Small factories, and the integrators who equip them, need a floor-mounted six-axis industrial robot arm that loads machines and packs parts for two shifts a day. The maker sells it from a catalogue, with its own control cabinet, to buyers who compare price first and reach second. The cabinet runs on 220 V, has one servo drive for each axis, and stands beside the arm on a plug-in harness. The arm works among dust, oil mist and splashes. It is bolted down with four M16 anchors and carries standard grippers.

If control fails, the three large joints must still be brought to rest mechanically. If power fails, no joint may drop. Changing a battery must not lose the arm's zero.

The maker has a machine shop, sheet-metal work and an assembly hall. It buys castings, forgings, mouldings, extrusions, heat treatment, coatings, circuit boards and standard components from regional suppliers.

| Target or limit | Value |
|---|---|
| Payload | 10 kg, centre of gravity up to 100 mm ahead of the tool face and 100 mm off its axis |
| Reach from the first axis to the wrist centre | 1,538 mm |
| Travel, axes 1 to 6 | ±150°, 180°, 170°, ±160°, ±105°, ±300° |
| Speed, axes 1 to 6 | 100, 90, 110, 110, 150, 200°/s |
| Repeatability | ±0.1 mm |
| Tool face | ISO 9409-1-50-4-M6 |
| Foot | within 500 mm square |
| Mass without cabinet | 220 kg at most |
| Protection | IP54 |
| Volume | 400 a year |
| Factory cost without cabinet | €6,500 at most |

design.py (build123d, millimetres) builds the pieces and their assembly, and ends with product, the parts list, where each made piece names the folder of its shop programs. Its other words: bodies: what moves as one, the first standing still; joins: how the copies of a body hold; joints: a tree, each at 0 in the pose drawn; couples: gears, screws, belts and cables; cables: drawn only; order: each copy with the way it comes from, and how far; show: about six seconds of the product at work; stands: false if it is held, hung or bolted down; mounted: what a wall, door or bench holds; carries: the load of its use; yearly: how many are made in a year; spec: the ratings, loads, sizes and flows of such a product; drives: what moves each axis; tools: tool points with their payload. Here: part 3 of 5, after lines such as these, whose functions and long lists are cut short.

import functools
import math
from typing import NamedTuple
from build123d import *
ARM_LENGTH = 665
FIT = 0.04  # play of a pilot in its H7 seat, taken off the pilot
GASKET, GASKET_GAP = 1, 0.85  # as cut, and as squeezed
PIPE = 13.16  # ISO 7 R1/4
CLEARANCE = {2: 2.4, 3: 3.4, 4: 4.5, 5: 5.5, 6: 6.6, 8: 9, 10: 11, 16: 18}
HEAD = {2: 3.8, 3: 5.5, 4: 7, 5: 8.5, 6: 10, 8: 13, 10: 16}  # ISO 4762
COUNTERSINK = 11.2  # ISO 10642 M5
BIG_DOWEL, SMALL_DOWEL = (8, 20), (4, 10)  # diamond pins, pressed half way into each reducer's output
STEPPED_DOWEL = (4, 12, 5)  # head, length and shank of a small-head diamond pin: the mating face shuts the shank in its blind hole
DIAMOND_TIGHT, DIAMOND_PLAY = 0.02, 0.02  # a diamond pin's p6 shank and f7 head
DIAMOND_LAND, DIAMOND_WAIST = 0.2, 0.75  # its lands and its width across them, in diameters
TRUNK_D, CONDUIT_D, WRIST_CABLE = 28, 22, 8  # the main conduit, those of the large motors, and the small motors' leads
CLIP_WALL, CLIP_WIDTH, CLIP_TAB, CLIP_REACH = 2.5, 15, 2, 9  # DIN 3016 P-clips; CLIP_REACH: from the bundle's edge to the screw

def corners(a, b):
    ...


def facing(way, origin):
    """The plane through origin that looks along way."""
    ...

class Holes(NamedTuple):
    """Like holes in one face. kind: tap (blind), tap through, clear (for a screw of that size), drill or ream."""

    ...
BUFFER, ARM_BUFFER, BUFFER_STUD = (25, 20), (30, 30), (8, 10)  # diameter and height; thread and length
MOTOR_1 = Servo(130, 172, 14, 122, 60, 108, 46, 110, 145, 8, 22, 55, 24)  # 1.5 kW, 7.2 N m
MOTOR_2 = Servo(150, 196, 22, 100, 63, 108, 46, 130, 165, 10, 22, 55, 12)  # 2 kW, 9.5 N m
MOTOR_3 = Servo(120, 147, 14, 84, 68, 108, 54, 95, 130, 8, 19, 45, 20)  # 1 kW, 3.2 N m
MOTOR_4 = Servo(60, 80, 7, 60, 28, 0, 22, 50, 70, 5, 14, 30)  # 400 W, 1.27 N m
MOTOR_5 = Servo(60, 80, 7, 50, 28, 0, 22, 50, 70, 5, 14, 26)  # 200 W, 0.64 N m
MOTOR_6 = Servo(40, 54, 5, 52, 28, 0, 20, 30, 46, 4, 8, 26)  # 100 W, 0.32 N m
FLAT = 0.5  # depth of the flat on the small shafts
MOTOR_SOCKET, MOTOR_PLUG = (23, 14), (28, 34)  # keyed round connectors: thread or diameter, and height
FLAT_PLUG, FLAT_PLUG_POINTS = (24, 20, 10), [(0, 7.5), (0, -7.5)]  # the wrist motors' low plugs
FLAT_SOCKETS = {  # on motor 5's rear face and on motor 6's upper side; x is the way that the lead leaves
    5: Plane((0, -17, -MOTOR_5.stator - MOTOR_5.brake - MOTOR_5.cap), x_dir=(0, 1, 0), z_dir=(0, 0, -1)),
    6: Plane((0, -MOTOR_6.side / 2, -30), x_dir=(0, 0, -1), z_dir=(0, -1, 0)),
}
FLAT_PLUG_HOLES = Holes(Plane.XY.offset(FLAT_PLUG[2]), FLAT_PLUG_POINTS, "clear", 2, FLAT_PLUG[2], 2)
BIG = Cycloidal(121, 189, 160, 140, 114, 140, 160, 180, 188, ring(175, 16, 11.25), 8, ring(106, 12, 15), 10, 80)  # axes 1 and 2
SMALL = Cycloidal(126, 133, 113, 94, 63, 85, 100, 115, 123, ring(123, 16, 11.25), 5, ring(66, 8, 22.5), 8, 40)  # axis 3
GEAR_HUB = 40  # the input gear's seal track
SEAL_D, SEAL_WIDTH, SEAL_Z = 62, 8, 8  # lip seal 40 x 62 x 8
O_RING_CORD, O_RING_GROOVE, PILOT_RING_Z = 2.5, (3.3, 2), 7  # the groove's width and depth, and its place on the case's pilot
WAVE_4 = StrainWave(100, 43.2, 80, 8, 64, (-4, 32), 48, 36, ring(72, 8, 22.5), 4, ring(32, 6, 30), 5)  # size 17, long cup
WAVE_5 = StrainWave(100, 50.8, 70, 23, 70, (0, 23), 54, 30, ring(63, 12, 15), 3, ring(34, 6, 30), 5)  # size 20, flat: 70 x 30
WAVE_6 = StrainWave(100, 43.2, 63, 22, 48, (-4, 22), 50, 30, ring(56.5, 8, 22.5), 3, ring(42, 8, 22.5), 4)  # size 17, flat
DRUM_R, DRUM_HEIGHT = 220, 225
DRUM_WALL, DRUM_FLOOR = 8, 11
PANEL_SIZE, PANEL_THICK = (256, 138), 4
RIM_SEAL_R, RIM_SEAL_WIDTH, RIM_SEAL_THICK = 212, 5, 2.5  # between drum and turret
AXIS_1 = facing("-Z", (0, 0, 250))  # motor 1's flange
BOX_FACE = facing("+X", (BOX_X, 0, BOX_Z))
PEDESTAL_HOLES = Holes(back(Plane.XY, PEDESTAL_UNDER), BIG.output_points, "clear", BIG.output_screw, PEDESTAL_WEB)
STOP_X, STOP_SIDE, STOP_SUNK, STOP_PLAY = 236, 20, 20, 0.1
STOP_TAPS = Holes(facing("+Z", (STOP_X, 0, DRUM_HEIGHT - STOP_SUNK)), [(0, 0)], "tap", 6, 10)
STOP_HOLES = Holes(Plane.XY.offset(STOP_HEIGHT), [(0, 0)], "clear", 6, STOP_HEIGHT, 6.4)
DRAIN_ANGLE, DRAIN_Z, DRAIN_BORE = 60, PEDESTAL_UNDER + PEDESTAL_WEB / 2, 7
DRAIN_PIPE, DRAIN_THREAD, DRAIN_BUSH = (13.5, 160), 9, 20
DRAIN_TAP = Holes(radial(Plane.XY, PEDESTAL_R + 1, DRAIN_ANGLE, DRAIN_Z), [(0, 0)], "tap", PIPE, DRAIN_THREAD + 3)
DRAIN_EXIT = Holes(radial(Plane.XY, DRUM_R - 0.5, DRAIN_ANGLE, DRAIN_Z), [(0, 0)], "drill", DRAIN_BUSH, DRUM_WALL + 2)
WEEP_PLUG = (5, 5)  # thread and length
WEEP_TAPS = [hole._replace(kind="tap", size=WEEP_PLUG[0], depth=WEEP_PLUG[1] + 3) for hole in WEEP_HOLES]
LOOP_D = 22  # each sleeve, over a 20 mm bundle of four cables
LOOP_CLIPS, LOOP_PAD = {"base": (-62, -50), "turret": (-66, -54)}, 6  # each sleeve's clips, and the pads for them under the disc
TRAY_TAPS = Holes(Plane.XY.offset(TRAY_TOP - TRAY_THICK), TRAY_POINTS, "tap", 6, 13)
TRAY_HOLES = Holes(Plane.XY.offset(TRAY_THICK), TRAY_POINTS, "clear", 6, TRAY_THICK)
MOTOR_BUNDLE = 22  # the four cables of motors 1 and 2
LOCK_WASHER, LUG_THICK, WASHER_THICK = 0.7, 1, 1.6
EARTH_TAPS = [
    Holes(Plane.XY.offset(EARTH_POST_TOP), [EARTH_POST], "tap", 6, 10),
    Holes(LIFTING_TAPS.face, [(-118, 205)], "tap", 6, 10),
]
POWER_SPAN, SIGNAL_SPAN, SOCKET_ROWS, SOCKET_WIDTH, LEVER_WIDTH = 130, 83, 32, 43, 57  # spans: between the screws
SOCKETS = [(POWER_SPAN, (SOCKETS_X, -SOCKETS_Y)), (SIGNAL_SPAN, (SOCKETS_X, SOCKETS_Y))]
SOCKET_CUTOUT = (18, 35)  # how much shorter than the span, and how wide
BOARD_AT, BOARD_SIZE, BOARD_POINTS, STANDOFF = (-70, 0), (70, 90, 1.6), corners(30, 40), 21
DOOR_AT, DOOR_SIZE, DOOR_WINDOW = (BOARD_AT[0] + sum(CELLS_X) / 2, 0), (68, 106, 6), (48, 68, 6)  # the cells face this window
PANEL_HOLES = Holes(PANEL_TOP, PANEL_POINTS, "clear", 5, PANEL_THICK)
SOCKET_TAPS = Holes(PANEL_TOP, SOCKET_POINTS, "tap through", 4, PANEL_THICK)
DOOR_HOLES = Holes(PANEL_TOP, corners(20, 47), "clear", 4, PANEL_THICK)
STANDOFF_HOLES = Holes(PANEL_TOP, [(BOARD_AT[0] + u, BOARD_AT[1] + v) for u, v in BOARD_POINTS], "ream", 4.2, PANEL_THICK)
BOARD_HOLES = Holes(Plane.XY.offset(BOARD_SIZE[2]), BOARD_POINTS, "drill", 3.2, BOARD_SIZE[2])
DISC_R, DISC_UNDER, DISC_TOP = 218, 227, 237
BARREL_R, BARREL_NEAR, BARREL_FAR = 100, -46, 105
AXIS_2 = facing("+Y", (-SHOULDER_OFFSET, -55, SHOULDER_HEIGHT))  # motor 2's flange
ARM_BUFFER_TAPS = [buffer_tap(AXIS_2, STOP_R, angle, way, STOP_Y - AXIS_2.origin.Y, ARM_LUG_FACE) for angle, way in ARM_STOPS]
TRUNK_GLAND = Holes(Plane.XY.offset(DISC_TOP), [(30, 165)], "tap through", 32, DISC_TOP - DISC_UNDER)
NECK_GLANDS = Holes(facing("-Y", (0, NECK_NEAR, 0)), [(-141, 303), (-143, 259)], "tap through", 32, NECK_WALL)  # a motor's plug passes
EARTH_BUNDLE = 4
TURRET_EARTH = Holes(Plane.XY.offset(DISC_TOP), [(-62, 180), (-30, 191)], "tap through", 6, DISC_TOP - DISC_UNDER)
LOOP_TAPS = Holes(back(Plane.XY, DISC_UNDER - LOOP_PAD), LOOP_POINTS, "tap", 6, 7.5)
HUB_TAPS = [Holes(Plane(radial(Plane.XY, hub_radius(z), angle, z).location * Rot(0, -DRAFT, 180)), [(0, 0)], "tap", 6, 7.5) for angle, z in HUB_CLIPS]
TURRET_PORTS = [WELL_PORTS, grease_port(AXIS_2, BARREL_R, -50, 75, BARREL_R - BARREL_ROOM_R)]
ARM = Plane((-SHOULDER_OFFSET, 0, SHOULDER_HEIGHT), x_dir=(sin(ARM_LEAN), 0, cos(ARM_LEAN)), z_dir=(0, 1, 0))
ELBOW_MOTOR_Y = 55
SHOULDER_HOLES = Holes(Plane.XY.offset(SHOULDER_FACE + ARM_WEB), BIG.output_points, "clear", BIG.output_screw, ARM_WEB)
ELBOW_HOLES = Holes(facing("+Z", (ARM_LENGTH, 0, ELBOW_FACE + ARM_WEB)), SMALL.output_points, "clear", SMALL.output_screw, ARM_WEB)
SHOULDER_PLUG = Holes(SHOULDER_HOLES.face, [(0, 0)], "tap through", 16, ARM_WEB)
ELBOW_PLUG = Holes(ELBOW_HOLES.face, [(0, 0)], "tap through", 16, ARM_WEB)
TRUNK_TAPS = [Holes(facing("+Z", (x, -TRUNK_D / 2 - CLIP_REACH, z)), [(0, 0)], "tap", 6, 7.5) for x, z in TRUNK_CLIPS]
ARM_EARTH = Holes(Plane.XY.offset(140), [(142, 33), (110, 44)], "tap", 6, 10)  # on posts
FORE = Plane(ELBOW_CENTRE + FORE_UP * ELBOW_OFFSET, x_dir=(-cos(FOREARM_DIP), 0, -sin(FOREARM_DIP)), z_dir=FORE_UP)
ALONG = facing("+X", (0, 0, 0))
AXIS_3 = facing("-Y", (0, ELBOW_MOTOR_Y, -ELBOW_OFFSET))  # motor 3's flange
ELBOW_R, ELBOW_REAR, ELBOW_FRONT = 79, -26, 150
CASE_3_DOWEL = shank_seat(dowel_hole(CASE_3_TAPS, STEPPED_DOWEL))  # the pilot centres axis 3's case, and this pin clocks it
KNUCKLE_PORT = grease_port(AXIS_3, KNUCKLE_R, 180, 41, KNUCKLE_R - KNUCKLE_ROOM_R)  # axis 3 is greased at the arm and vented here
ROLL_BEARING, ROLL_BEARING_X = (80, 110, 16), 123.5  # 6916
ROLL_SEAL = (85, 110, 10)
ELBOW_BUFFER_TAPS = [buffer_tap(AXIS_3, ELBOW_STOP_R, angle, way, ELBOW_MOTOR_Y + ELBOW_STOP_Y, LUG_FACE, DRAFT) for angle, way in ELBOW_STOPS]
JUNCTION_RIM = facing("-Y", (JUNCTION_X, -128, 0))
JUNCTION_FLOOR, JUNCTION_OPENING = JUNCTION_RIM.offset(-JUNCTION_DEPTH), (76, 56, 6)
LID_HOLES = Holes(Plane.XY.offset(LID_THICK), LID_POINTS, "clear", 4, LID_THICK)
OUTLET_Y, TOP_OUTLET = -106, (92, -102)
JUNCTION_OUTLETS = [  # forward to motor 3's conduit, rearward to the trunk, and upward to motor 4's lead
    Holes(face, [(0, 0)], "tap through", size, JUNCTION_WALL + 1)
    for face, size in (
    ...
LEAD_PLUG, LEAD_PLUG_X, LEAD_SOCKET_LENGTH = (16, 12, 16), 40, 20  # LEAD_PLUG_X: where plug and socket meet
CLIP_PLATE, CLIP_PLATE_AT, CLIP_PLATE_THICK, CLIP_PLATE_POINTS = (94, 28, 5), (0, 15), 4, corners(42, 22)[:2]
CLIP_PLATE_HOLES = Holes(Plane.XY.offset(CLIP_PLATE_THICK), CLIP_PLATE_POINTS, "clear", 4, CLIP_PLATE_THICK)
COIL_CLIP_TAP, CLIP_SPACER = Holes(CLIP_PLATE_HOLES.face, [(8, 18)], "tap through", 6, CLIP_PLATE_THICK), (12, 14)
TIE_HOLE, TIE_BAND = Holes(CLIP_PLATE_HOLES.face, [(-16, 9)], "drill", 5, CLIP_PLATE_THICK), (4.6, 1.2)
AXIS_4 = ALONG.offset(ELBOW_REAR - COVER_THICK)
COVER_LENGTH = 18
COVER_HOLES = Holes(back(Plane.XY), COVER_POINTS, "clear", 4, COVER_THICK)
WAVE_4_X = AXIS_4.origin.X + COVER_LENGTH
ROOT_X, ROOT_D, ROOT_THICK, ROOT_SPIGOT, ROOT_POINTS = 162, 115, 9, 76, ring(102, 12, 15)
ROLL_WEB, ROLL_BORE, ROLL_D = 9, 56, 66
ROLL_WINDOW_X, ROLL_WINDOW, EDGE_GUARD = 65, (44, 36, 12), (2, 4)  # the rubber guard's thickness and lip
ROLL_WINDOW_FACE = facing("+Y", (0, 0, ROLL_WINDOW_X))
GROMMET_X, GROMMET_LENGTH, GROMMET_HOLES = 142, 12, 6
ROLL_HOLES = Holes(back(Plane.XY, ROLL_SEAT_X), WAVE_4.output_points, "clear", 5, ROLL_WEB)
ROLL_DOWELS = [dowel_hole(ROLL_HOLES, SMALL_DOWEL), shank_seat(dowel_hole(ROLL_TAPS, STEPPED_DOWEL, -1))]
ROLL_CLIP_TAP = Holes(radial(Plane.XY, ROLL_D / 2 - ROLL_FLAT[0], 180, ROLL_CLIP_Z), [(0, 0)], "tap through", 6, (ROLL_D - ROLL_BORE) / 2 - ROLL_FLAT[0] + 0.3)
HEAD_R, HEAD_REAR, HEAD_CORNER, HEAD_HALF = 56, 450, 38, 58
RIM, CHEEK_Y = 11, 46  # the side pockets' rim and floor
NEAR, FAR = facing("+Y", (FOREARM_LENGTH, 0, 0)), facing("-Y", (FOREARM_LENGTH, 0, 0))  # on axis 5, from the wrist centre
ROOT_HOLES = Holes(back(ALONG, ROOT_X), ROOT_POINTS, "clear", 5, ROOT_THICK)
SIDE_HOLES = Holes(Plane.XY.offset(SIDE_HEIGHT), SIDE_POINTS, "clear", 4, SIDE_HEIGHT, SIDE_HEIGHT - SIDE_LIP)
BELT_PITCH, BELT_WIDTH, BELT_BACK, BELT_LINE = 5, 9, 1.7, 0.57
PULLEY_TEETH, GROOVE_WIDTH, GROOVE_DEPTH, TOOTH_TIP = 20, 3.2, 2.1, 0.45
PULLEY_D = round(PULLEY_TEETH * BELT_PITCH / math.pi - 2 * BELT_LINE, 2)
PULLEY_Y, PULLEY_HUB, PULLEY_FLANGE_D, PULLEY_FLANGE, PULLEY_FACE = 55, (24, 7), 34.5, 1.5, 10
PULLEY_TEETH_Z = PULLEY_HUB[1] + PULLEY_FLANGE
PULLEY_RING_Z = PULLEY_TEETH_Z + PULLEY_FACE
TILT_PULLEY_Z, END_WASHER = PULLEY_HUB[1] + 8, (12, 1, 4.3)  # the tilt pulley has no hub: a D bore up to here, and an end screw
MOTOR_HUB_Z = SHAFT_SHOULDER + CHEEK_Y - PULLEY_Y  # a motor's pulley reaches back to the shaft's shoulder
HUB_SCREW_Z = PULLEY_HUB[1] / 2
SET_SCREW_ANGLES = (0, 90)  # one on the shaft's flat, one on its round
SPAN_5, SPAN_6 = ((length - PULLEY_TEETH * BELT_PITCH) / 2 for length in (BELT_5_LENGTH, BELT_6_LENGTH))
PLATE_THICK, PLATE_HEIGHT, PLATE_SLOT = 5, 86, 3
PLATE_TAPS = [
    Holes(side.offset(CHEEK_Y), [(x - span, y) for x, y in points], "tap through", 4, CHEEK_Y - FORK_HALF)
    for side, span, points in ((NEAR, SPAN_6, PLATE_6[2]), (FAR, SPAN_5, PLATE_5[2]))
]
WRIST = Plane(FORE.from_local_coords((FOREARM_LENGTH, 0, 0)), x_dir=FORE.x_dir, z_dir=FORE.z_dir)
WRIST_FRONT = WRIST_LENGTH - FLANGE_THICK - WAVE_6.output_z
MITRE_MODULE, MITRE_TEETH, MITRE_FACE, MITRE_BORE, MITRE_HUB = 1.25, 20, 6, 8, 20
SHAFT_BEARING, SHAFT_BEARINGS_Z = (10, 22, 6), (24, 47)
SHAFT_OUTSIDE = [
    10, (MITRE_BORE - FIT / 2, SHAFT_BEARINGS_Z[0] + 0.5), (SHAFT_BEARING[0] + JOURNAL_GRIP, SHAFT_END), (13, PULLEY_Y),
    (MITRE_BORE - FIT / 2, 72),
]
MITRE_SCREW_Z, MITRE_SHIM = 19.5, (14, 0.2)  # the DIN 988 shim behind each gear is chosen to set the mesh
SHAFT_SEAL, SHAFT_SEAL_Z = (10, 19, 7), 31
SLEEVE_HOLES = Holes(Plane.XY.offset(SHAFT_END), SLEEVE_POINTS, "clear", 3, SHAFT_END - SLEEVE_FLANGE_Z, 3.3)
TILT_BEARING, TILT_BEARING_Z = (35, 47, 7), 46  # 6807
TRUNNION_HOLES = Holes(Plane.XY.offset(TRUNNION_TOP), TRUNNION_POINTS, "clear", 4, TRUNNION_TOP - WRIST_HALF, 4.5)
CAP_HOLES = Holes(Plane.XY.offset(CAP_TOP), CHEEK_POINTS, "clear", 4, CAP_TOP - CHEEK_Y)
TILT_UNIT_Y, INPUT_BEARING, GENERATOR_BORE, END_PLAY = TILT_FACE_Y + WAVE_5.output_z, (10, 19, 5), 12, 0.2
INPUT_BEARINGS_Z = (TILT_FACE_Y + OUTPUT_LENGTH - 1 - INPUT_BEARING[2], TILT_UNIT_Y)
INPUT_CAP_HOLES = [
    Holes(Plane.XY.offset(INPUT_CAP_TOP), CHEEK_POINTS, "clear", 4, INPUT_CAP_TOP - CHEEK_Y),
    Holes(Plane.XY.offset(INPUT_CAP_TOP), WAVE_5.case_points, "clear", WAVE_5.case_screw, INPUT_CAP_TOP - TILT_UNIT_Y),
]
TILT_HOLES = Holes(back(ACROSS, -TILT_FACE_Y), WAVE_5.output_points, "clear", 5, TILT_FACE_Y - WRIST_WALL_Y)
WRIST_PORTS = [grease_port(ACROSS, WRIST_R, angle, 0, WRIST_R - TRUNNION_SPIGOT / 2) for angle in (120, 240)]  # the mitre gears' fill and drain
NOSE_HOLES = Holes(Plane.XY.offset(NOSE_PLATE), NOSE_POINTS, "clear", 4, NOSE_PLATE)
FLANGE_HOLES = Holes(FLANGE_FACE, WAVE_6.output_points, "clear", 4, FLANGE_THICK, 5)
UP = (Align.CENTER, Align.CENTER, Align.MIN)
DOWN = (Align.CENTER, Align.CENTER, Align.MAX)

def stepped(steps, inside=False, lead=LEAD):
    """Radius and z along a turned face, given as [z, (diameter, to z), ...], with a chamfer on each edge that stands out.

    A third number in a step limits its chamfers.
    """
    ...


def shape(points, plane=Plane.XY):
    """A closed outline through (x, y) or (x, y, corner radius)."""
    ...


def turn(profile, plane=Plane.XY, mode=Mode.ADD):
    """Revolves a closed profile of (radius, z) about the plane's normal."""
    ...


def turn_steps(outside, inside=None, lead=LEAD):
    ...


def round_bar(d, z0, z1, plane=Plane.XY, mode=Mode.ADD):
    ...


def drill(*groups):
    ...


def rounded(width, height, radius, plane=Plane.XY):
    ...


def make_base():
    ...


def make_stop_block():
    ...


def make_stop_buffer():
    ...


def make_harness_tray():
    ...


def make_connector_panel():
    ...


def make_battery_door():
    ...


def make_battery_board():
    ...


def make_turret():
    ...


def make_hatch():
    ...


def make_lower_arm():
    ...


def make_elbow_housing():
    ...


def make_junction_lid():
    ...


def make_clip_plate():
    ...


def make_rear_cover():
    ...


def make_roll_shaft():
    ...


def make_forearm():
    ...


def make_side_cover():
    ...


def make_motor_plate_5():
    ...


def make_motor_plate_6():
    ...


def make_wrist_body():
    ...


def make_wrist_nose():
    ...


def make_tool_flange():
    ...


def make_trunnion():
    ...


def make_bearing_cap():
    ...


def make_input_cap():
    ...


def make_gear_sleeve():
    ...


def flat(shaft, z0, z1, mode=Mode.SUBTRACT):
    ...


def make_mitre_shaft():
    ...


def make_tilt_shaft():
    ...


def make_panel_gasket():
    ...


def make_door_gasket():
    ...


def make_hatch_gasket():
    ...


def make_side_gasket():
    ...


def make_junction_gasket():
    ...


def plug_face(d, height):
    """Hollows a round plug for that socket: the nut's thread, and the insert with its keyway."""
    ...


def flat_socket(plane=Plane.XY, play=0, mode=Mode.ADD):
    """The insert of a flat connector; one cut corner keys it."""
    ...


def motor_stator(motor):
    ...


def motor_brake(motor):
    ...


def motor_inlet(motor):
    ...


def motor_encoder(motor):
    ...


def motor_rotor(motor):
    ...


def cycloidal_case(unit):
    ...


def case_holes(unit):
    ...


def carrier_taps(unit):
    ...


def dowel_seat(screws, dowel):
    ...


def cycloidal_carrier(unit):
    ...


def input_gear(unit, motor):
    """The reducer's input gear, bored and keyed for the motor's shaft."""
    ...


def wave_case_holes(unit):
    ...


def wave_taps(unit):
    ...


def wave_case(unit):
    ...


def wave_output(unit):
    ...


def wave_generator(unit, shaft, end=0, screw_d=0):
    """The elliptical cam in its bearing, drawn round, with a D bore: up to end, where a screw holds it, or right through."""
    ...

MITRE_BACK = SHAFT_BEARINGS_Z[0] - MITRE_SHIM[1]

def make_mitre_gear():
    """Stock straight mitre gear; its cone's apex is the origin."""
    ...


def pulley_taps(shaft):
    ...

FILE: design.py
def pulley(shaft, start, flanges=1):
    """Stock HTD 5M pulley, hobbed, from z = start. The wrist's have one flange, so that the belt slides on."""
    with BuildPart() as wheel:
        with BuildSketch(Plane.XY.offset(PULLEY_TEETH_Z)) as teeth:
            Circle(PULLEY_D / 2)
            with PolarLocations(PULLEY_D / 2 - GROOVE_DEPTH + GROOVE_WIDTH / 2, PULLEY_TEETH, 180 / PULLEY_TEETH):
                Circle(GROOVE_WIDTH / 2, mode=Mode.SUBTRACT)
            fillet([v for v in teeth.vertices() if abs(math.hypot(v.X, v.Y) - PULLEY_D / 2) < 0.01 and abs(v.Y) > 0.01], TOOTH_TIP)
        extrude(amount=PULLEY_FACE)
        for z in (PULLEY_HUB[1], PULLEY_RING_Z)[:flanges]:
            round_bar(PULLEY_FLANGE_D, z, z + PULLEY_FLANGE)
        if start < PULLEY_HUB[1]:
            round_bar(PULLEY_HUB[0], start, PULLEY_HUB[1])
            round_bar(shaft, start, PULLEY_RING_Z + PULLEY_FLANGE, mode=Mode.SUBTRACT)
            drill(*pulley_taps(shaft))
        else:
            round_bar(END_WASHER[0] + 1, TILT_PULLEY_Z, PULLEY_RING_Z, mode=Mode.SUBTRACT)
            with BuildPart(mode=Mode.SUBTRACT):
                round_bar(shaft, start, TILT_PULLEY_Z)
                flat(shaft + FIT, start + 1.5, TILT_PULLEY_Z)
    return wheel.part


def make_belt(span):
    """From the wrist pulley at the origin back to the motor's."""
    with BuildPart() as belt:
        with BuildSketch(), Locations((-span / 2, 0)):
            SlotCenterToCenter(span, PULLEY_D + 2 * BELT_BACK)
            SlotCenterToCenter(span, PULLEY_D + FIT, mode=Mode.SUBTRACT)
        extrude(amount=BELT_WIDTH)
    return belt.part


def bearing_ring(size, outer):
    """One ring of a sealed ball bearing; the outer one is drawn with the balls and seals."""
    d, big, width = size
    land = d + 0.3 * (big - d)
    with BuildPart() as race:
        if outer:
            r, step = land / 2 + 0.05, (big - 0.25 * (big - d)) / 2
            turn([(r, 0.4), (step, 0.4), (step, 0), *stepped([0, (big, width)], lead=0.4), (step, width), (step, width - 0.4), (r, width - 0.4)])
        else:
            turn(stepped([0, (d, width)], True, 0.4) + [(land / 2, width), (land / 2, 0)])
    return race.part


def lip_seal(shaft, d, width):
    with BuildPart() as seal:
        r, tight, step = shaft / 2, d / 2 + 0.15, min(1, (d - shaft) / 20)
        wall = 2.5 * step
        turn([
            (r + 2 * step, 0), (d / 2 - 0.5, 0), (tight, 0.5), (tight, width - 0.5), (d / 2 - 0.5, width),
            (d / 2 - wall, width), (d / 2 - wall, wall), (r + 4 * step, wall), (r + 3 * step, width - 1), (r + step, width - 1),
            (r - 0.2, width - 2.5),
        ])
    return seal.part


def o_ring(d):
    with BuildPart() as cord:
        Torus((d + O_RING_CORD) / 2 + 0.25, O_RING_CORD / 2)
    return cord.part


def hexagon(across, z0, z1, mode=Mode.ADD):
    with BuildSketch(Plane.XY.offset(z0)) as outline:
        RegularPolygon(across / 2, 6, major_radius=False)
    extrude(outline.sketch, z1 - z0, mode=mode)


class Fitting(NamedTuple):
    """A screwed fitting for a conduit or a lead. An angled one has its outlet at that height, length from its axis."""

    thread: int
    conduit: float
    height: float
    length: float = 0


GLAND_THREAD, GLAND_FLATS = 9, 36
DISC_FITTING, NECK_FITTING = Fitting(32, TRUNK_D, 38), Fitting(32, CONDUIT_D, 34)
TRUNK_FITTING, CONDUIT_FITTING, LEAD_FITTING = Fitting(32, TRUNK_D, 24, 40), Fitting(25, CONDUIT_D, 20, 34), Fitting(25, WRIST_CABLE, 18, 30)


def make_gland(size):
    with BuildPart() as gland:
        round_bar(size.thread, -GLAND_THREAD, 0)
        hexagon(GLAND_FLATS, 0, 6)
        turn([(0, 6), (size.conduit / 2 + 3.5, 6), (size.conduit / 2 + 3.5, size.height, 3), (0, size.height)])
        round_bar(size.conduit + 0.2, -GLAND_THREAD, size.height, mode=Mode.SUBTRACT)
    return gland.part


def make_angle_fitting(size):
    """Its elbow swivels on the threaded nipple, so it needs no room to be screwed in."""
    outlet, r = facing("+X", (0, 0, size.height)), size.thread / 2 + 3
    with BuildPart() as fitting:
        round_bar(size.thread, -GLAND_THREAD, 0)
        top = size.height + size.conduit / 2 + 4.5
        turn([(0, 0), (r, 0), (r, top, 8), (0, top)])
        round_bar(size.conduit + 6, 0, size.length, outlet)
        round_bar(size.thread - 3.6, -GLAND_THREAD, size.height + 4, mode=Mode.SUBTRACT)
        round_bar(size.conduit + 0.2, -4, size.length, outlet, Mode.SUBTRACT)
        with BuildSketch(Plane.XY.offset(-GLAND_THREAD)) as way_through:  # rounds the inside of the bend
            Circle(min(size.conduit / 2, 6))
        revolve(way_through.sketch, Axis((size.height + GLAND_THREAD, 0, -GLAND_THREAD), (0, 1, 0)), 90, mode=Mode.SUBTRACT)
    return fitting.part


MOTOR_PLUG_FLOOR = 20  # where its conduit ends


def make_motor_plug():
    d, height = MOTOR_PLUG
    with BuildPart() as plug:  # from the motor's side
        round_bar(d, 1, MOTOR_SOCKET[1])
        with Locations((0, 0, 1)), PolarLocations(d / 2 + 2, 10):  # the nut's flutes
            Cylinder(2.8, MOTOR_SOCKET[1], align=UP, mode=Mode.SUBTRACT)
        turn([(0, 1), (d / 2 - 0.5, 1), (d / 2 - 0.5, height, 2), (0, height)])
        plug_face(*MOTOR_SOCKET)
        round_bar(CONDUIT_D + 0.2, MOTOR_PLUG_FLOOR, height, mode=Mode.SUBTRACT)
    return plug.part


def make_lead_socket():
    width, height, _ = LEAD_PLUG
    with BuildPart() as socket:  # from its mouth; a barb on one side takes the plug's latch
        extrude(rounded(width, height, 1), LEAD_SOCKET_LENGTH)
        extrude(shape([(width / 2, 1), (width / 2 + 0.8, 4), (width / 2, 4)], Plane.XZ), 2, both=True)
        flat_socket(play=0.1, mode=Mode.SUBTRACT)
    return socket.part


def make_lead_plug():
    width, height, length = LEAD_PLUG
    with BuildPart() as plug:  # from the socket's mouth
        extrude(rounded(width, height, 1), -length)
        flat_socket()
        latch = [(0, -12), (2, -12), (2, 6.5), (0.2, 4.2), (1, 4.2), (1, -9), (0, -9)]
        extrude(shape([(width / 2 + x, z) for x, z in latch], Plane.XZ), 2, both=True)
    return plug.part


def make_plug_tie():
    """Standoff cable tie round the four sockets, from its hole in the plate."""
    y, (band, thick) = TIE_HOLE.points[0][1], TIE_BAND
    middle = facing("+X", (0, -y, JUNCTION_FLOOR.origin.Y - OUTLET_Y - CLIP_PLATE_THICK))
    with BuildPart() as tie:
        round_bar(TIE_HOLE.size + 0.2, -CLIP_PLATE_THICK, 0)  # its fir-tree foot
        round_bar(band + 3, 0, middle.origin.Z - LEAD_PLUG[1] - thick / 2)
        extrude(rounded(2 * (LEAD_PLUG[0] + thick), 2 * (LEAD_PLUG[1] + thick), 1 + thick, middle), band / 2, both=True)
        extrude(rounded(2 * LEAD_PLUG[0], 2 * LEAD_PLUG[1], 1, middle), band, both=True, mode=Mode.SUBTRACT)
    return tie.part


def make_flat_plug():
    with BuildPart() as plug:
        extrude(rounded(*FLAT_PLUG[:2], 2), FLAT_PLUG[2])
        flat_socket(play=0.1, mode=Mode.SUBTRACT)
        drill(FLAT_PLUG_HOLES)
    return plug.part


def make_buffer(d, height):
    with BuildPart() as buffer:  # polyurethane, bonded to a steel stud plate
        round_bar(BUFFER_STUD[0], -BUFFER_STUD[1], 0)
        turn([(0, 0), (d / 2, 0), (d / 2, height, 2), (0, height)])
    return buffer.part


def make_drain_pipe():
    d, length = DRAIN_PIPE
    with BuildPart() as pipe:  # from the end of its inner thread
        round_bar(PIPE, -DRAIN_THREAD, length - DRAIN_THREAD)
        round_bar(d, 1, length - 2 * DRAIN_THREAD - 1)
        round_bar(DRAIN_BORE + 2, -DRAIN_THREAD, length, mode=Mode.SUBTRACT)
    return pipe.part


def make_drain_cap():
    with BuildPart() as cap:  # from the pipe's end
        hexagon(17, 1 - DRAIN_THREAD, 5)
        round_bar(PIPE, -DRAIN_THREAD, 2, mode=Mode.SUBTRACT)
    return cap.part


def make_drain_bush():
    with BuildPart() as bush:  # from the drum's outer face
        turn_steps([-DRUM_WALL, (DRAIN_BUSH + 0.6, 0), (DRAIN_BUSH + 6, 2)])
        round_bar(DRAIN_PIPE[0] - 0.6, -DRUM_WALL, 2, mode=Mode.SUBTRACT)
    return bush.part


def make_weep_plug():
    with BuildPart() as plug:
        turn_steps([-WEEP_PLUG[1], (WEEP_PLUG[0], 0)], lead=0.3)
        hexagon(2.5, -2, 0, Mode.SUBTRACT)
    return plug.part


def make_edge_guard():
    """Lines the roll shaft's window, and laps over its outer edge."""
    (width, length, corner), (thick, lip) = ROLL_WINDOW, EDGE_GUARD
    with BuildPart() as guard:
        extrude(rounded(width + 2 * lip, length + 2 * lip, corner + lip, ROLL_WINDOW_FACE), ROLL_D)
        round_bar(ROLL_D, 0, ROOT_X, mode=Mode.SUBTRACT)
        extrude(rounded(*ROLL_WINDOW, ROLL_WINDOW_FACE), ROLL_D)
        round_bar(ROLL_D + 2 * thick, 0, ROOT_X, mode=Mode.INTERSECT)
        round_bar(ROLL_BORE - thick, 0, ROOT_X, mode=Mode.SUBTRACT)
        extrude(rounded(width - 2 * thick, length - 2 * thick, corner - thick, ROLL_WINDOW_FACE), ROLL_D, mode=Mode.SUBTRACT)
    return guard.part


LABEL_SIDE, LABEL_THICK, LABEL_X = 50, 0.3, 45  # LABEL_X: of the elbow's, along axis 4


def make_label(r):
    """Film label, bent round a barrel of radius r about z; its middle lies on y."""
    with BuildPart() as label:
        extrude(rounded(LABEL_SIDE, LABEL_SIDE, 3, facing("+Y", (0, 0, 0))), 2 * r)
        round_bar(2 * (r + LABEL_THICK), -LABEL_SIDE, LABEL_SIDE, mode=Mode.INTERSECT)
        round_bar(2 * r, -LABEL_SIDE, LABEL_SIDE, mode=Mode.SUBTRACT)
    return label.part


def make_rim_seal():
    inner, outer = RIM_SEAL_R - RIM_SEAL_WIDTH / 2, RIM_SEAL_R + RIM_SEAL_WIDTH / 2
    with BuildPart() as seal:  # its lip leans outward
        turn([(inner, 0), (outer, 0), (outer, 0.8), (inner + 2.5, 0.8), (outer, RIM_SEAL_THICK), (outer - 1.5, RIM_SEAL_THICK), (inner, 0.8)])
    return seal.part


def make_grommet():
    with BuildPart() as grommet:
        turn_steps([0, (ROLL_BORE + 0.4, GROMMET_LENGTH)], lead=1.5)
        drill(Holes(Plane.XY.offset(GROMMET_LENGTH), [(0, GROMMET_HOLES), (0, -GROMMET_HOLES)], "drill", WRIST_CABLE + 0.2, GROMMET_LENGTH))
    return grommet.part


def make_grease_plug():
    with BuildPart() as plug:  # DIN 908 M16 x 1.5
        turn_steps([-12, (16, 0), (21, 3)])
        hexagon(8, -4.5, 3, Mode.SUBTRACT)
    return plug.part


def make_port_plug():
    with BuildPart() as plug:  # DIN 906 M12 x 1.5, its taper
        turn_steps([-10, (12, 0)])
        hexagon(6, -5, 0, Mode.SUBTRACT)
    return plug.part


def clip_eye(d):
    return facing("+Y", (d / 2 + CLIP_REACH, 0, d / 2 + CLIP_WALL))


def make_clip(d):
    """DIN 3016 rubber-lined P-clip; its screw is at the origin, and the bundle runs along y."""
    eye = clip_eye(d)
    with BuildPart() as clip:
        round_bar(d + 2 * CLIP_WALL, -CLIP_WIDTH / 2, CLIP_WIDTH / 2, eye)
        with Locations((-6, 0, 0)):
            Box(d / 2 + CLIP_REACH + 6, CLIP_WIDTH, CLIP_TAB, align=(Align.MIN, Align.CENTER, Align.MIN))
        round_bar(d + 0.2, -CLIP_WIDTH, CLIP_WIDTH, eye, Mode.SUBTRACT)
        round_bar(CLEARANCE[6], 0, CLIP_TAB, mode=Mode.SUBTRACT)
    return clip.part


def washer(d, thickness, hole=6.4):
    with BuildPart() as disc:
        round_bar(d, 0, thickness)
        round_bar(hole, 0, thickness, mode=Mode.SUBTRACT)
    return disc.part


LUG_BARREL = facing("+Y", (0, 10, 3))


def make_ring_lug():
    with BuildPart() as lug:  # DIN 46234 6-6
        add(washer(11, LUG_THICK))
        with Locations((0, 9, 0)):
            Box(4, 10, LUG_THICK, align=UP)
        round_bar(6, 0, 6, LUG_BARREL)
        round_bar(4, 1, 6, LUG_BARREL, Mode.SUBTRACT)
    return lug.part


def make_socket(span):
    """Bulkhead housing with its two locking levers and its keyed insert: pins for power, sleeves for signals."""
    with BuildPart() as socket:
        extrude(rounded(span + 10, SOCKET_WIDTH, 3), 4)
        for side in (1, -1):
            with Locations((side * (span / 2 - 7), 0, 15)):
                Box(34, LEVER_WIDTH, 8)
            with Locations((side * (span / 2 - 9), 0, 15)):
                Box(30, LEVER_WIDTH - 6, 8, mode=Mode.SUBTRACT)
            round_bar(6, 1 - LEVER_WIDTH / 2, LEVER_WIDTH / 2 - 1, facing("+Y", (side * (span / 2 - 19), 0, 15)))
        extrude(rounded(span - 10, SOCKET_WIDTH, 4), 24)
        extrude(rounded(span - SOCKET_CUTOUT[0] - 6, SOCKET_CUTOUT[1] - 3, 2), -14)
        extrude(rounded(span - 19, 34, 2, Plane.XY.offset(12)), 12, mode=Mode.SUBTRACT)
        with Locations((span / 2 - 10, 8, 12)):  # key
            Box(5, 4, 10, align=UP)
        if span == POWER_SPAN:
            with Locations((-23, 0, 12)), GridLocations(15, 9, 3, 3):
                Cylinder(2, 9, align=UP)
            with Locations((23, 0, 12)), GridLocations(7.5, 4.5, 6, 6):
                Cylinder(0.8, 9, align=UP)
        else:
            with Locations((0, 0, 12)), GridLocations(6.5, 4.5, 7, 6):
                Cylinder(1, 8, align=DOWN, mode=Mode.SUBTRACT)
        drill(Holes(Plane.XY.offset(4), corners(span / 2, SOCKET_ROWS / 2), "clear", 4, 4))
    return socket.part


def diamond_pin(d, length, shank=None):
    """A round p6 shank, and a head that bears only on two lands. It is relieved along x, which is set toward the pilot's centre."""
    land, waist = DIAMOND_LAND * d / 2, DIAMOND_WAIST * d / 2
    with BuildPart() as pin:
        turn_steps([0, ((shank or d) + DIAMOND_TIGHT, length / 2), (d - DIAMOND_PLAY, length)], lead=d / 10)
        for side in (1, -1):
            relief = [(land, d / 2), (waist, 0), (land, -d / 2), (d, -d / 2), (d, d / 2)]
            extrude(shape([(side * x, side * y) for x, y in relief], Plane.XY.offset(length / 2)), length / 2, dir=(0, 0, 1), mode=Mode.SUBTRACT)
    return pin.part


def make_standoff():
    with BuildPart() as post:  # from the panel's outer face
        round_bar(4.2, 0, PANEL_THICK + STANDOFF)
        round_bar(3, 0, PANEL_THICK + STANDOFF, mode=Mode.SUBTRACT)
    return post.part


@functools.cache
def screw(d, length):
    """ISO 4762, from the face under its head."""
    with BuildPart() as part:
        turn([
            (0, -length), (d / 2 - 0.4, -length), (d / 2, 0.4 - length), (d / 2, 0), (HEAD[d] / 2, 0),
            (HEAD[d] / 2, 0.9 * d), (HEAD[d] / 2 - 0.1 * d, d), (0, d),
        ])
        hexagon({2: 1.5, 3: 2.5, 4: 3, 5: 4, 6: 5, 8: 6, 10: 8}[d], 0.45 * d, d, Mode.SUBTRACT)
    return part.part


def countersunk_screw(length):
    """ISO 10642 M5, from its top face."""
    with BuildPart() as part:
        turn([(0, -length), (2, -length), (2.5, 0.5 - length), (2.5, 2.5 - COUNTERSINK / 2), (COUNTERSINK / 2, 0), (0, 0)])
        hexagon(3, -2.2, 0, Mode.SUBTRACT)
    return part.part


@functools.cache
def set_screw(length):
    """ISO 4026 M4, from its top face."""
    with BuildPart() as part:
        turn([(0, -length), (1.55, -length), (2, 0.48 - length), (2, 0), (0, 0)])
        hexagon(2, -2.3, 0, Mode.SUBTRACT)
    return part.part


# ---------------------------------------------------------------- places
AT_ARM, AT_FORE, AT_WRIST = ARM.location, FORE.location, WRIST.location
AT_1, AT_2, AT_3, AT_4 = AXIS_1.location, AXIS_2.location, AT_FORE * AXIS_3.location, AT_FORE * AXIS_4.location
AT_MOTOR = {
    1: AT_1,
    2: AT_2 * Rot(0, 0, 90),
    3: AT_3 * Rot(0, 0, -90),
    4: AT_4 * Rot(0, 0, -90),
    5: AT_FORE * FAR.location * Pos(-SPAN_5, 0, CHEEK_Y),
    6: AT_FORE * NEAR.location * Pos(-SPAN_6, 0, CHEEK_Y),
}
MOTORS = {1: MOTOR_1, 2: MOTOR_2, 3: MOTOR_3, 4: MOTOR_4, 5: MOTOR_5, 6: MOTOR_6}
AT_CARRIER = {1: AT_1, 2: AT_ARM * Pos(0, 0, AXIS_2.origin.Y), 3: AT_ARM * Pos(ARM_LENGTH, 0, -ELBOW_MOTOR_Y)}
AT_PANEL = BOX_FACE.offset(GASKET_GAP).location
UNDER_COVER = Pos(0, 0, -(GASKET + GASKET_GAP) / 2)
AT_BOARD = AT_PANEL * Pos(*BOARD_AT, -STANDOFF - BOARD_SIZE[2])
AT_DOOR = AT_PANEL * Pos(*DOOR_AT, PANEL_THICK + GASKET_GAP)
AT_HATCH, AT_STOP = Pos(0, 0, DISC_TOP + GASKET_GAP), STOP_TAPS.face.location
AT_ROLL, AT_NEAR, AT_FAR = AT_FORE * ALONG.location, AT_FORE * NEAR.location, AT_FORE * FAR.location
AT_AXIS_6 = AT_WRIST * ALONG.location
AT_WAVE = {4: AT_ROLL * Pos(0, 0, WAVE_4_X), 5: AT_FAR * Pos(0, 0, TILT_UNIT_Y) * Rot(180, 0, 0), 6: AT_AXIS_6 * Pos(0, 0, WRIST_FRONT)}
AT_FLANGE = AT_WAVE[6] * Pos(0, 0, WAVE_6.output_z)
AT_SHAFTS = [AT_NEAR, AT_AXIS_6 * Rot(0, 0, 180 / MITRE_TEETH)]  # the cross shaft, and axis 6's input shaft
AT_SIDES = [side * Pos(0, 0, HEAD_HALF + GASKET_GAP) for side in (AT_NEAR, AT_FAR)]
AT_PULLEYS = [AT_FAR * Pos(0, 0, PULLEY_Y), AT_NEAR * Pos(0, 0, PULLEY_Y)] + [AT_MOTOR[n] * Pos(0, 0, PULLEY_Y - CHEEK_Y) for n in (6, 5)]
BELT_Y = PULLEY_Y + PULLEY_TEETH_Z + (PULLEY_FACE - BELT_WIDTH) / 2
END_4, END_6 = MOTOR_4.shaft_length - COVER_LENGTH, SHAFT_OUTSIDE[-1][1] - WRIST_FRONT  # the shafts' ends in the wave generators
AT_LID, AT_CLIP_PLATE = AT_FORE * JUNCTION_RIM.offset(GASKET_GAP).location, AT_FORE * JUNCTION_FLOOR.location
HOME = Location()


def spots(at, holes, lift=0):
    """Where the screws of these holes bear, lift above their face."""
    return [at * holes.face.location * Pos(x, y, lift - holes.sunk) for x, y in holes.points]


def behind(at, holes):
    """The same, on the other side of the wall."""
    return [spot * Pos(0, 0, -holes.depth) * Rot(180, 0, 0) for spot in spots(at, holes)]


def motor_spots(*numbers):
    return [AT_MOTOR[n] * Pos(x, y, -MOTORS[n].flange) * Rot(180, 0, 0) for n in numbers for x, y in MOTORS[n].points]


def set_screws(at, shaft, z, length):
    """The pair in one hub."""
    tips = (shaft / 2 - FLAT, shaft / 2 - FIT / 4)
    return [at * Rot(0, 0, angle) * Pos(tip + length, 0, z) * Rot(0, 90, 0) * set_screw(length) for angle, tip in zip(SET_SCREW_ANGLES, tips)]


def dowel_spot(at, hole, size):
    """Where a dowel starts, half its length under the face of its hole."""
    return spots(at, hole, -size[1] / 2)[0]


AT_TRUNK_GLAND, AT_GLANDS = spots(HOME, TRUNK_GLAND)[0], spots(HOME, NECK_GLANDS)
AT_MOTOR_PLUGS = [AT_MOTOR[n] * motor_inlet(MOTORS[n]).location for n in (1, 2, 3)]
AT_FLAT_PLUGS = [AT_MOTOR[n] * face.location for n, face in FLAT_SOCKETS.items()]
AT_FITTING, AT_TRUNK_FITTING, AT_LEAD_GLAND = (spots(AT_FORE, outlet)[0] * Rot(0, 0, angle) for outlet, angle in zip(JUNCTION_OUTLETS, (-62, 180, 180)))
AT_LEAD_PLUGS = [  # of motors 3 to 6, two by two, their latches outward
    AT_FORE * Plane((LEAD_PLUG_X, OUTLET_Y + y * LEAD_PLUG[1] / 2, z * LEAD_PLUG[0] / 2), x_dir=(0, 0, z), z_dir=(1, 0, 0)).location
    for y, z in ((-1, 1), (1, 1), (1, -1), (-1, -1))
]
AT_TRAY = TRAY_TAPS.face.location
TRAY_SPOTS = spots(AT_TRAY, TRAY_HOLES)
AT_LOOP_CLIPS = {
    "base": [spot * Rot(0, 0, angle) for spot, angle in zip(TRAY_SPOTS, LOOP_CLIPS["base"])],
    "turret": [spot * Rot(0, 0, -angle) for spot, angle in zip(spots(HOME, LOOP_TAPS), LOOP_CLIPS["turret"])],
}

AT_HUB_CLIPS = [tap.face.location for tap in HUB_TAPS]
AT_TRUNK_CLIPS = [spots(AT_ARM, tap)[0] * Rot(0, 0, 90) for tap in TRUNK_TAPS]
AT_SPACER = behind(AT_CLIP_PLATE, COIL_CLIP_TAP)[0]
AT_ROLL_CLIP, AT_COIL_CLIP = spots(AT_ROLL, ROLL_CLIP_TAP)[0], AT_SPACER * Pos(0, 0, CLIP_SPACER[1])
AT_PORTS = [
    spot for at, ports in ((HOME, TURRET_PORTS), (AT_FORE, [KNUCKLE_PORT]), (AT_WRIST, WRIST_PORTS)) for port in ports for spot in spots(at, port, -1.2)
]
AT_EARTH = [  # in the base, on the turret, in the lower arm, and on the foot
    spots(at, tap)[0] * Rot(0, 0, angle)
    for at, tap, angle in ((HOME, EARTH_TAPS[0], 180), (HOME, TURRET_EARTH, -90), (AT_ARM, ARM_EARTH, 90), (HOME, EARTH_TAPS[1], 0))
]
AT_EARTH_CLIPS = [spots(HOME, TURRET_EARTH)[1] * Rot(0, 0, -90), spots(AT_ARM, ARM_EARTH)[1] * Rot(0, 0, -90)]
AT_LUGS = [at * Pos(0, 0, LOCK_WASHER) for at in AT_EARTH[:3]]
AT_BUFFERS = [tap.face.location for tap in ARM_BUFFER_TAPS] + [AT_FORE * tap.face.location for tap in ELBOW_BUFFER_TAPS]
AT_DRAIN = DRAIN_TAP.face.location
AT_WEEP_PLUGS = [spots(HOME, tap, -0.5)[0] for tap in WEEP_TAPS]
AT_DRAIN_CAP = AT_DRAIN * Pos(0, 0, DRAIN_PIPE[1] - DRAIN_THREAD)
AT_DOWELS = [dowel_spot(AT_CARRIER[n], dowel_seat(carrier_taps(unit), BIG_DOWEL), BIG_DOWEL) for n, unit in ((1, BIG), (2, BIG), (3, SMALL))]
AT_STEPPED_DOWELS = [dowel_spot(AT_FORE, CASE_3_DOWEL, STEPPED_DOWEL), dowel_spot(AT_ROLL, ROLL_DOWELS[1], STEPPED_DOWEL)]
AT_SMALL_DOWELS = [dowel_spot(AT_WAVE[n], dowel_seat(wave_taps(unit), SMALL_DOWEL), SMALL_DOWEL) for n, unit in ((4, WAVE_4), (5, WAVE_5), (6, WAVE_6))]

# ISO 4762 screws, class 12.9: thread, length, places. All screws, plugs and fittings go in with medium threadlocker, which also seals them.
# In aluminium they are tightened only as class 8.8, but for the 16 of axis 3's case: 3 d deep, they take the full 9 N m and hold 1370 N m.
# The spigots round the wrist's and axis 4's gear rooms are set in flange sealant.
SCREWS = {
    "Panel screw": (5, 12, spots(AT_PANEL, PANEL_HOLES)),
    "Socket screw": (4, 8, spots(AT_PANEL, SOCKET_TAPS, 4)),
    "Earth screw": (6, 10, [at * Pos(0, 0, LUG_THICK) for at in AT_LUGS] + [AT_EARTH[3] * Pos(0, 0, LOCK_WASHER + WASHER_THICK)]),
    "Clip screw": (6, 8, [at * Pos(0, 0, CLIP_TAB) for at in (*AT_HUB_CLIPS, *AT_TRUNK_CLIPS, AT_ROLL_CLIP, *AT_EARTH_CLIPS, *AT_LOOP_CLIPS["turret"])]),
    "Coil clip screw": (6, 20, [AT_COIL_CLIP * Pos(0, 0, CLIP_TAB)]),
    "Tray screw": (6, 12, [at * Pos(0, 0, CLIP_TAB) for at in AT_LOOP_CLIPS["base"]] + TRAY_SPOTS[2:]),
    "Board screw": (3, 10, behind(AT_BOARD, BOARD_HOLES)),
    "Door screw": (4, 10, spots(AT_DOOR, DOOR_HOLES)),
    "Stop screw": (6, 40, spots(AT_STOP, STOP_HOLES)),
    "Case screw": (8, 35, spots(AT_1, case_holes(BIG)) + spots(AT_2, case_holes(BIG))),
    "Carrier screw": (10, 35, spots(HOME, PEDESTAL_HOLES) + spots(AT_ARM, SHOULDER_HOLES)),
    "Elbow case screw": (5, 30, spots(AT_3, case_holes(SMALL))),
    "Elbow carrier screw": (8, 30, spots(AT_ARM, ELBOW_HOLES)),
    "Gear screw": (6, 20, [AT_MOTOR[n] * Pos(0, 0, MOTORS[n].shaft_length + 8) for n in (1, 2, 3)]),
    "Motor screw": (8, 30, motor_spots(1, 3)),
    "Shoulder motor screw": (10, 35, motor_spots(2)),
    "Roll motor screw": (5, 14, motor_spots(4)),
    "Tilt motor screw": (5, 12, motor_spots(5)),
    "Flange motor screw": (4, 10, motor_spots(6)),
    "Rear cover screw": (4, 16, spots(AT_4, COVER_HOLES)),
    "Unit screw": (4, 16, spots(AT_WAVE[4], wave_case_holes(WAVE_4))),
    "Input cap screw": (4, 20, spots(AT_FAR, INPUT_CAP_HOLES[0])),
    "Tilt unit screw": (3, 10, spots(AT_FAR, INPUT_CAP_HOLES[1])),
    "Pulley screw": (4, 10, [AT_PULLEYS[0] * Pos(0, 0, TILT_PULLEY_Z + END_WASHER[1])]),
    "Output screw": (5, 16, behind(AT_ROLL, ROLL_HOLES)),
    "Tilt output screw": (5, 14, behind(AT_WRIST, TILT_HOLES)),
    "Roll generator screw": (4, 12, [AT_WAVE[4] * Pos(0, 0, END_4 + 3)]),
    "Flange generator screw": (3, 10, [AT_WAVE[6] * Pos(0, 0, END_6 + 3)]),
    "Root screw": (5, 18, behind(AT_FORE, ROOT_HOLES)),
    "Plate screw": (4, 14, spots(AT_FORE, PLATE_TAPS[1], PLATE_THICK) + spots(AT_FORE, PLATE_TAPS[0], PLATE_THICK)),
    "Trunnion screw": (4, 12, spots(AT_NEAR, TRUNNION_HOLES)),
    "Cap screw": (4, 16, spots(AT_NEAR, CAP_HOLES)),
    "Side screw": (4, 12, spots(AT_SIDES[0], SIDE_HOLES) + spots(AT_SIDES[1], SIDE_HOLES)),
    "Flange unit screw": (3, 30, spots(AT_WAVE[6], wave_case_holes(WAVE_6))),
    "Nose screw": (4, 16, spots(AT_WAVE[6], NOSE_HOLES)),
    "Flange screw": (4, 12, spots(AT_FLANGE, FLANGE_HOLES)),
    "Sleeve screw": (3, 10, spots(AT_AXIS_6, SLEEVE_HOLES)),
    "Lid screw": (4, 14, spots(AT_LID, LID_HOLES)),
    "Clip plate screw": (4, 12, spots(AT_CLIP_PLATE, CLIP_PLATE_HOLES)),
    "Plug screw": (2, 12, [spot for at in AT_FLAT_PLUGS for spot in spots(at, FLAT_PLUG_HOLES)]),
}


def screws(name):
    d, length, places = SCREWS[name]
    return [place * screw(d, length) for place in places]


def copies(piece, places):
    return [place * piece for place in places]


if __name__ == "__main__":
    assembly = Compound(children=[
        make_base(),  # Base-1
        AT_STOP * make_stop_block(),  # Stop block-1
        AT_STOP * Pos(0, 0, STOP_SUNK) * make_stop_buffer(),  # Stop buffer-1
        *copies(make_buffer(*ARM_BUFFER), AT_BUFFERS[:2]),  # Arm buffer
        *copies(make_buffer(*BUFFER), AT_BUFFERS[2:]),  # Buffer
        AT_TRAY * make_harness_tray(),  # Harness tray-1
        AT_DRAIN * make_drain_pipe(),  # Drain pipe-1
        AT_DRAIN_CAP * make_drain_cap(),  # Drain cap-1
        DRAIN_EXIT.face.location * make_drain_bush(),  # Drain bush-1
        *copies(make_weep_plug(), AT_WEEP_PLUGS),  # Weep plug
        AT_PANEL * make_connector_panel(),  # Connector panel-1
        AT_PANEL * Pos(*SOCKETS[0][1], PANEL_THICK) * make_socket(POWER_SPAN),  # Power socket-1
        AT_PANEL * Pos(*SOCKETS[1][1], PANEL_THICK) * make_socket(SIGNAL_SPAN),  # Signal socket-1
        *copies(make_standoff(), [spot * Rot(180, 0, 0) for spot in spots(AT_PANEL, STANDOFF_HOLES)]),  # Standoff
        AT_BOARD * make_battery_board(),  # Battery board-1
        AT_DOOR * make_battery_door(),  # Battery door-1
        AT_DOOR * UNDER_COVER * make_door_gasket(),  # Door gasket-1
        *copies(make_clip(MOTOR_BUNDLE), AT_HUB_CLIPS),  # Hub clip
        *copies(make_clip(TRUNK_D), AT_TRUNK_CLIPS),  # Trunk clip
        *copies(make_clip(LOOP_D), AT_LOOP_CLIPS["base"] + AT_LOOP_CLIPS["turret"]),  # Loop clip
        *copies(make_clip(2 * WRIST_CABLE), [AT_ROLL_CLIP, AT_COIL_CLIP]),  # Roll clip
        AT_SPACER * washer(*CLIP_SPACER),  # Clip spacer-1
        *copies(make_clip(EARTH_BUNDLE), AT_EARTH_CLIPS),  # Earth clip
        *copies(washer(11, LOCK_WASHER), AT_EARTH),  # Earth lock washer
        *copies(make_ring_lug(), AT_LUGS),  # Earth lug
        AT_EARTH[3] * Pos(0, 0, LOCK_WASHER) * washer(12, WASHER_THICK),  # Earth washer-1
        make_turret(),  # Turret-1
        AT_2 * Pos(0, 0, -AXIS_2.origin.Y) * Rot(0, 0, 180) * make_label(BARREL_R),  # Shoulder label-1
        AT_HATCH * make_hatch(),  # Hatch-1
        Pos(0, 0, DRUM_HEIGHT) * make_rim_seal(),  # Rim seal-1
        AT_PANEL * UNDER_COVER * make_panel_gasket(),  # Panel gasket-1
        AT_HATCH * UNDER_COVER * make_hatch_gasket(),  # Hatch gasket-1
        *copies(make_side_gasket(), [side * UNDER_COVER for side in AT_SIDES]),  # Side gasket
        AT_ROLL * Pos(0, 0, GROMMET_X) * make_grommet(),  # Cable grommet-1
        AT_ARM * make_lower_arm(),  # Lower arm-1
        AT_FORE * make_elbow_housing(),  # Elbow housing-1
        AT_ROLL * Pos(0, 0, LABEL_X) * Rot(0, 0, -90) * make_label(ELBOW_R),  # Elbow label-1
        AT_LID * make_junction_lid(),  # Junction lid-1
        AT_LID * UNDER_COVER * make_junction_gasket(),  # Junction gasket-1
        AT_CLIP_PLATE * make_clip_plate(),  # Clip plate-1
        *copies(make_lead_socket(), AT_LEAD_PLUGS),  # Lead socket
        *copies(make_lead_plug(), AT_LEAD_PLUGS),  # Lead plug
        spots(AT_CLIP_PLATE, TIE_HOLE)[0] * make_plug_tie(),  # Plug tie-1
        *copies(make_motor_plug(), AT_MOTOR_PLUGS),  # Motor plug
        *copies(make_flat_plug(), AT_FLAT_PLUGS),  # Flat plug
        AT_4 * make_rear_cover(),  # Rear cover-1
        AT_ROLL * make_roll_shaft(),  # Roll shaft-1
        AT_ROLL * make_edge_guard(),  # Edge guard-1
        AT_FORE * make_forearm(),  # Forearm-1
        *copies(make_side_cover(), AT_SIDES),  # Side cover
        AT_WRIST * make_wrist_body(),  # Wrist body-1
        AT_WAVE[6] * make_wrist_nose(),  # Wrist nose-1
        AT_FLANGE * make_tool_flange(),  # Tool flange-1
        AT_NEAR * make_trunnion(),  # Trunnion-1
        AT_NEAR * make_bearing_cap(),  # Bearing cap-1
        AT_FAR * make_input_cap(),  # Input cap-1
        AT_FAR * make_tilt_shaft(),  # Tilt shaft-1
        AT_AXIS_6 * make_gear_sleeve(),  # Gear sleeve-1
        *copies(make_mitre_shaft(), AT_SHAFTS),  # Mitre shaft
        *copies(make_mitre_gear(), AT_SHAFTS),  # Mitre gear
        *copies(washer(*MITRE_SHIM, MITRE_BORE), [at * Pos(0, 0, MITRE_BACK) for at in AT_SHAFTS]),  # Gear shim
        *copies(lip_seal(*SHAFT_SEAL), [at * Pos(0, 0, SHAFT_SEAL_Z + SHAFT_SEAL[2]) * Rot(180, 0, 0) for at in AT_SHAFTS]),  # Shaft seal
        AT_MOTOR[5] * make_motor_plate_5(),  # Tilt motor plate-1
        AT_MOTOR[6] * make_motor_plate_6(),  # Flange motor plate-1
        AT_PULLEYS[0] * pulley(MITRE_BORE, PULLEY_HUB[1]),  # Tilt pulley-1
        AT_PULLEYS[0] * Pos(0, 0, TILT_PULLEY_Z) * washer(*END_WASHER),  # Pulley washer-1
        AT_PULLEYS[1] * pulley(MITRE_BORE, 0),  # Pulley-1
        AT_PULLEYS[2] * pulley(MOTOR_6.shaft, MOTOR_HUB_Z, 2),  # Flange motor pulley-1
        AT_PULLEYS[3] * pulley(MOTOR_5.shaft, MOTOR_HUB_Z, 2),  # Motor pulley-1
        AT_FAR * Pos(0, 0, BELT_Y) * make_belt(SPAN_5),  # Tilt belt-1
        AT_NEAR * Pos(0, 0, BELT_Y) * make_belt(SPAN_6),  # Flange belt-1
        AT_MOTOR[1] * motor_stator(MOTOR_1),  # Motor 1 stator-1
        AT_MOTOR[1] * motor_rotor(MOTOR_1),  # Motor 1 rotor-1
        AT_MOTOR[1] * motor_brake(MOTOR_1),  # Motor 1 brake-1
        AT_MOTOR[1] * motor_encoder(MOTOR_1),  # Motor 1 encoder-1
        AT_MOTOR[2] * motor_stator(MOTOR_2),  # Motor 2 stator-1
        AT_MOTOR[2] * motor_rotor(MOTOR_2),  # Motor 2 rotor-1
        AT_MOTOR[2] * motor_brake(MOTOR_2),  # Motor 2 brake-1
        AT_MOTOR[2] * motor_encoder(MOTOR_2),  # Motor 2 encoder-1
        AT_MOTOR[3] * motor_stator(MOTOR_3),  # Motor 3 stator-1
        AT_MOTOR[3] * motor_rotor(MOTOR_3),  # Motor 3 rotor-1
        AT_MOTOR[3] * motor_brake(MOTOR_3),  # Motor 3 brake-1
        AT_MOTOR[3] * motor_encoder(MOTOR_3),  # Motor 3 encoder-1
        AT_MOTOR[4] * motor_stator(MOTOR_4),  # Motor 4 stator-1
        AT_MOTOR[4] * motor_rotor(MOTOR_4),  # Motor 4 rotor-1
        AT_MOTOR[4] * motor_brake(MOTOR_4),  # Motor 4 brake-1
        AT_MOTOR[4] * motor_encoder(MOTOR_4),  # Motor 4 encoder-1
        AT_MOTOR[5] * motor_stator(MOTOR_5),  # Motor 5 stator-1
        AT_MOTOR[5] * motor_rotor(MOTOR_5),  # Motor 5 rotor-1
        AT_MOTOR[5] * motor_brake(MOTOR_5),  # Motor 5 brake-1
        AT_MOTOR[5] * motor_encoder(MOTOR_5),  # Motor 5 encoder-1
        AT_MOTOR[6] * motor_stator(MOTOR_6),  # Motor 6 stator-1
        AT_MOTOR[6] * motor_rotor(MOTOR_6),  # Motor 6 rotor-1
        AT_MOTOR[6] * motor_brake(MOTOR_6),  # Motor 6 brake-1
        AT_MOTOR[6] * motor_encoder(MOTOR_6),  # Motor 6 encoder-1
        *copies(cycloidal_case(BIG), [AT_1, AT_2]),  # Reducer case
        *copies(cycloidal_carrier(BIG), [AT_CARRIER[1], AT_CARRIER[2]]),  # Reducer carrier
        *copies(input_gear(BIG, MOTOR_1), [AT_MOTOR[1], AT_MOTOR[2]]),  # Input gear
        *copies(o_ring(BIG.pilot_ring), [at * Pos(0, 0, BIG.spigot_z + PILOT_RING_Z) for at in (AT_1, AT_2)]),  # Case O-ring
        *copies(o_ring(BIG.face_ring), [AT_CARRIER[n] * Pos(0, 0, BIG.output_z - 1) for n in (1, 2)]),  # Carrier O-ring
        AT_3 * cycloidal_case(SMALL),  # Elbow reducer case-1
        AT_CARRIER[3] * cycloidal_carrier(SMALL),  # Elbow reducer carrier-1
        AT_MOTOR[3] * input_gear(SMALL, MOTOR_3),  # Elbow input gear-1
        AT_3 * Pos(0, 0, SMALL.spigot_z + PILOT_RING_Z) * o_ring(SMALL.pilot_ring),  # Elbow case O-ring-1
        AT_CARRIER[3] * Pos(0, 0, SMALL.output_z - 1) * o_ring(SMALL.face_ring),  # Elbow O-ring-1
        *copies(lip_seal(GEAR_HUB, SEAL_D, SEAL_WIDTH), [at * Pos(0, 0, SEAL_Z) for at in (AT_1, AT_2, AT_3)]),  # Motor seal
        *copies(make_grease_plug(), spots(AT_ARM, SHOULDER_PLUG) + spots(AT_ARM, ELBOW_PLUG)),  # Grease plug
        *copies(make_port_plug(), AT_PORTS),  # Port plug
        AT_WAVE[4] * wave_case(WAVE_4),  # Roll unit case-1
        AT_WAVE[4] * wave_output(WAVE_4),  # Roll unit output-1
        AT_WAVE[4] * Rot(0, 0, -90) * wave_generator(WAVE_4, MOTOR_4.shaft, END_4, 4),  # Roll wave generator-1
        AT_WAVE[5] * wave_case(WAVE_5),  # Tilt unit case-1
        AT_WAVE[5] * wave_output(WAVE_5),  # Tilt unit output-1
        AT_WAVE[5] * wave_generator(WAVE_5, GENERATOR_BORE),  # Tilt wave generator-1
        AT_WAVE[6] * wave_case(WAVE_6),  # Flange unit case-1
        AT_WAVE[6] * wave_output(WAVE_6),  # Flange unit output-1
        AT_SHAFTS[1] * Pos(0, 0, WRIST_FRONT) * wave_generator(WAVE_6, MITRE_BORE, END_6, 3),  # Flange wave generator-1
        AT_ROLL * Pos(0, 0, ROLL_BEARING_X) * bearing_ring(ROLL_BEARING, True),  # Roll bearing outer-1
        AT_ROLL * Pos(0, 0, ROLL_BEARING_X) * bearing_ring(ROLL_BEARING, False),  # Roll bearing inner-1
        AT_ROLL * Pos(0, 0, ELBOW_FRONT) * Rot(180, 0, 0) * lip_seal(*ROLL_SEAL),  # Roll seal-1
        AT_NEAR * Pos(0, 0, TILT_BEARING_Z) * bearing_ring(TILT_BEARING, True),  # Tilt bearing outer-1
        AT_NEAR * Pos(0, 0, TILT_BEARING_Z) * bearing_ring(TILT_BEARING, False),  # Tilt bearing inner-1
        *copies(bearing_ring(SHAFT_BEARING, True), [at * Pos(0, 0, z) for at in AT_SHAFTS for z in SHAFT_BEARINGS_Z]),  # Shaft bearing outer
        *copies(bearing_ring(SHAFT_BEARING, False), [at * Pos(0, 0, z) for at in AT_SHAFTS for z in SHAFT_BEARINGS_Z]),  # Shaft bearing inner
        *copies(bearing_ring(INPUT_BEARING, True), [AT_FAR * Pos(0, 0, z) for z in INPUT_BEARINGS_Z]),  # Input bearing outer
        *copies(bearing_ring(INPUT_BEARING, False), [AT_FAR * Pos(0, 0, z) for z in INPUT_BEARINGS_Z]),  # Input bearing inner
        *copies(diamond_pin(*STEPPED_DOWEL), AT_STEPPED_DOWELS),  # Stepped dowel
        *copies(diamond_pin(*BIG_DOWEL), AT_DOWELS),  # Carrier dowel
        *copies(diamond_pin(*SMALL_DOWEL), AT_SMALL_DOWELS),  # Dowel
        AT_TRUNK_GLAND * make_gland(DISC_FITTING),  # Trunk gland-1
        AT_TRUNK_FITTING * make_angle_fitting(TRUNK_FITTING),  # Trunk fitting-1
        *copies(make_gland(NECK_FITTING), AT_GLANDS),  # Conduit gland
        AT_LEAD_GLAND * make_angle_fitting(LEAD_FITTING),  # Lead gland-1
        AT_FITTING * make_angle_fitting(CONDUIT_FITTING),  # Angle fitting-1
        *[one for at in AT_SHAFTS for one in set_screws(at, MITRE_BORE, MITRE_SCREW_Z, 6)],  # Gear set screw
        *[one for at in AT_PULLEYS[1:3] for one in set_screws(at, MITRE_BORE, HUB_SCREW_Z, 8)],  # Pulley set screw
        *set_screws(AT_PULLEYS[3], MOTOR_5.shaft, HUB_SCREW_Z, 5),  # Motor set screw
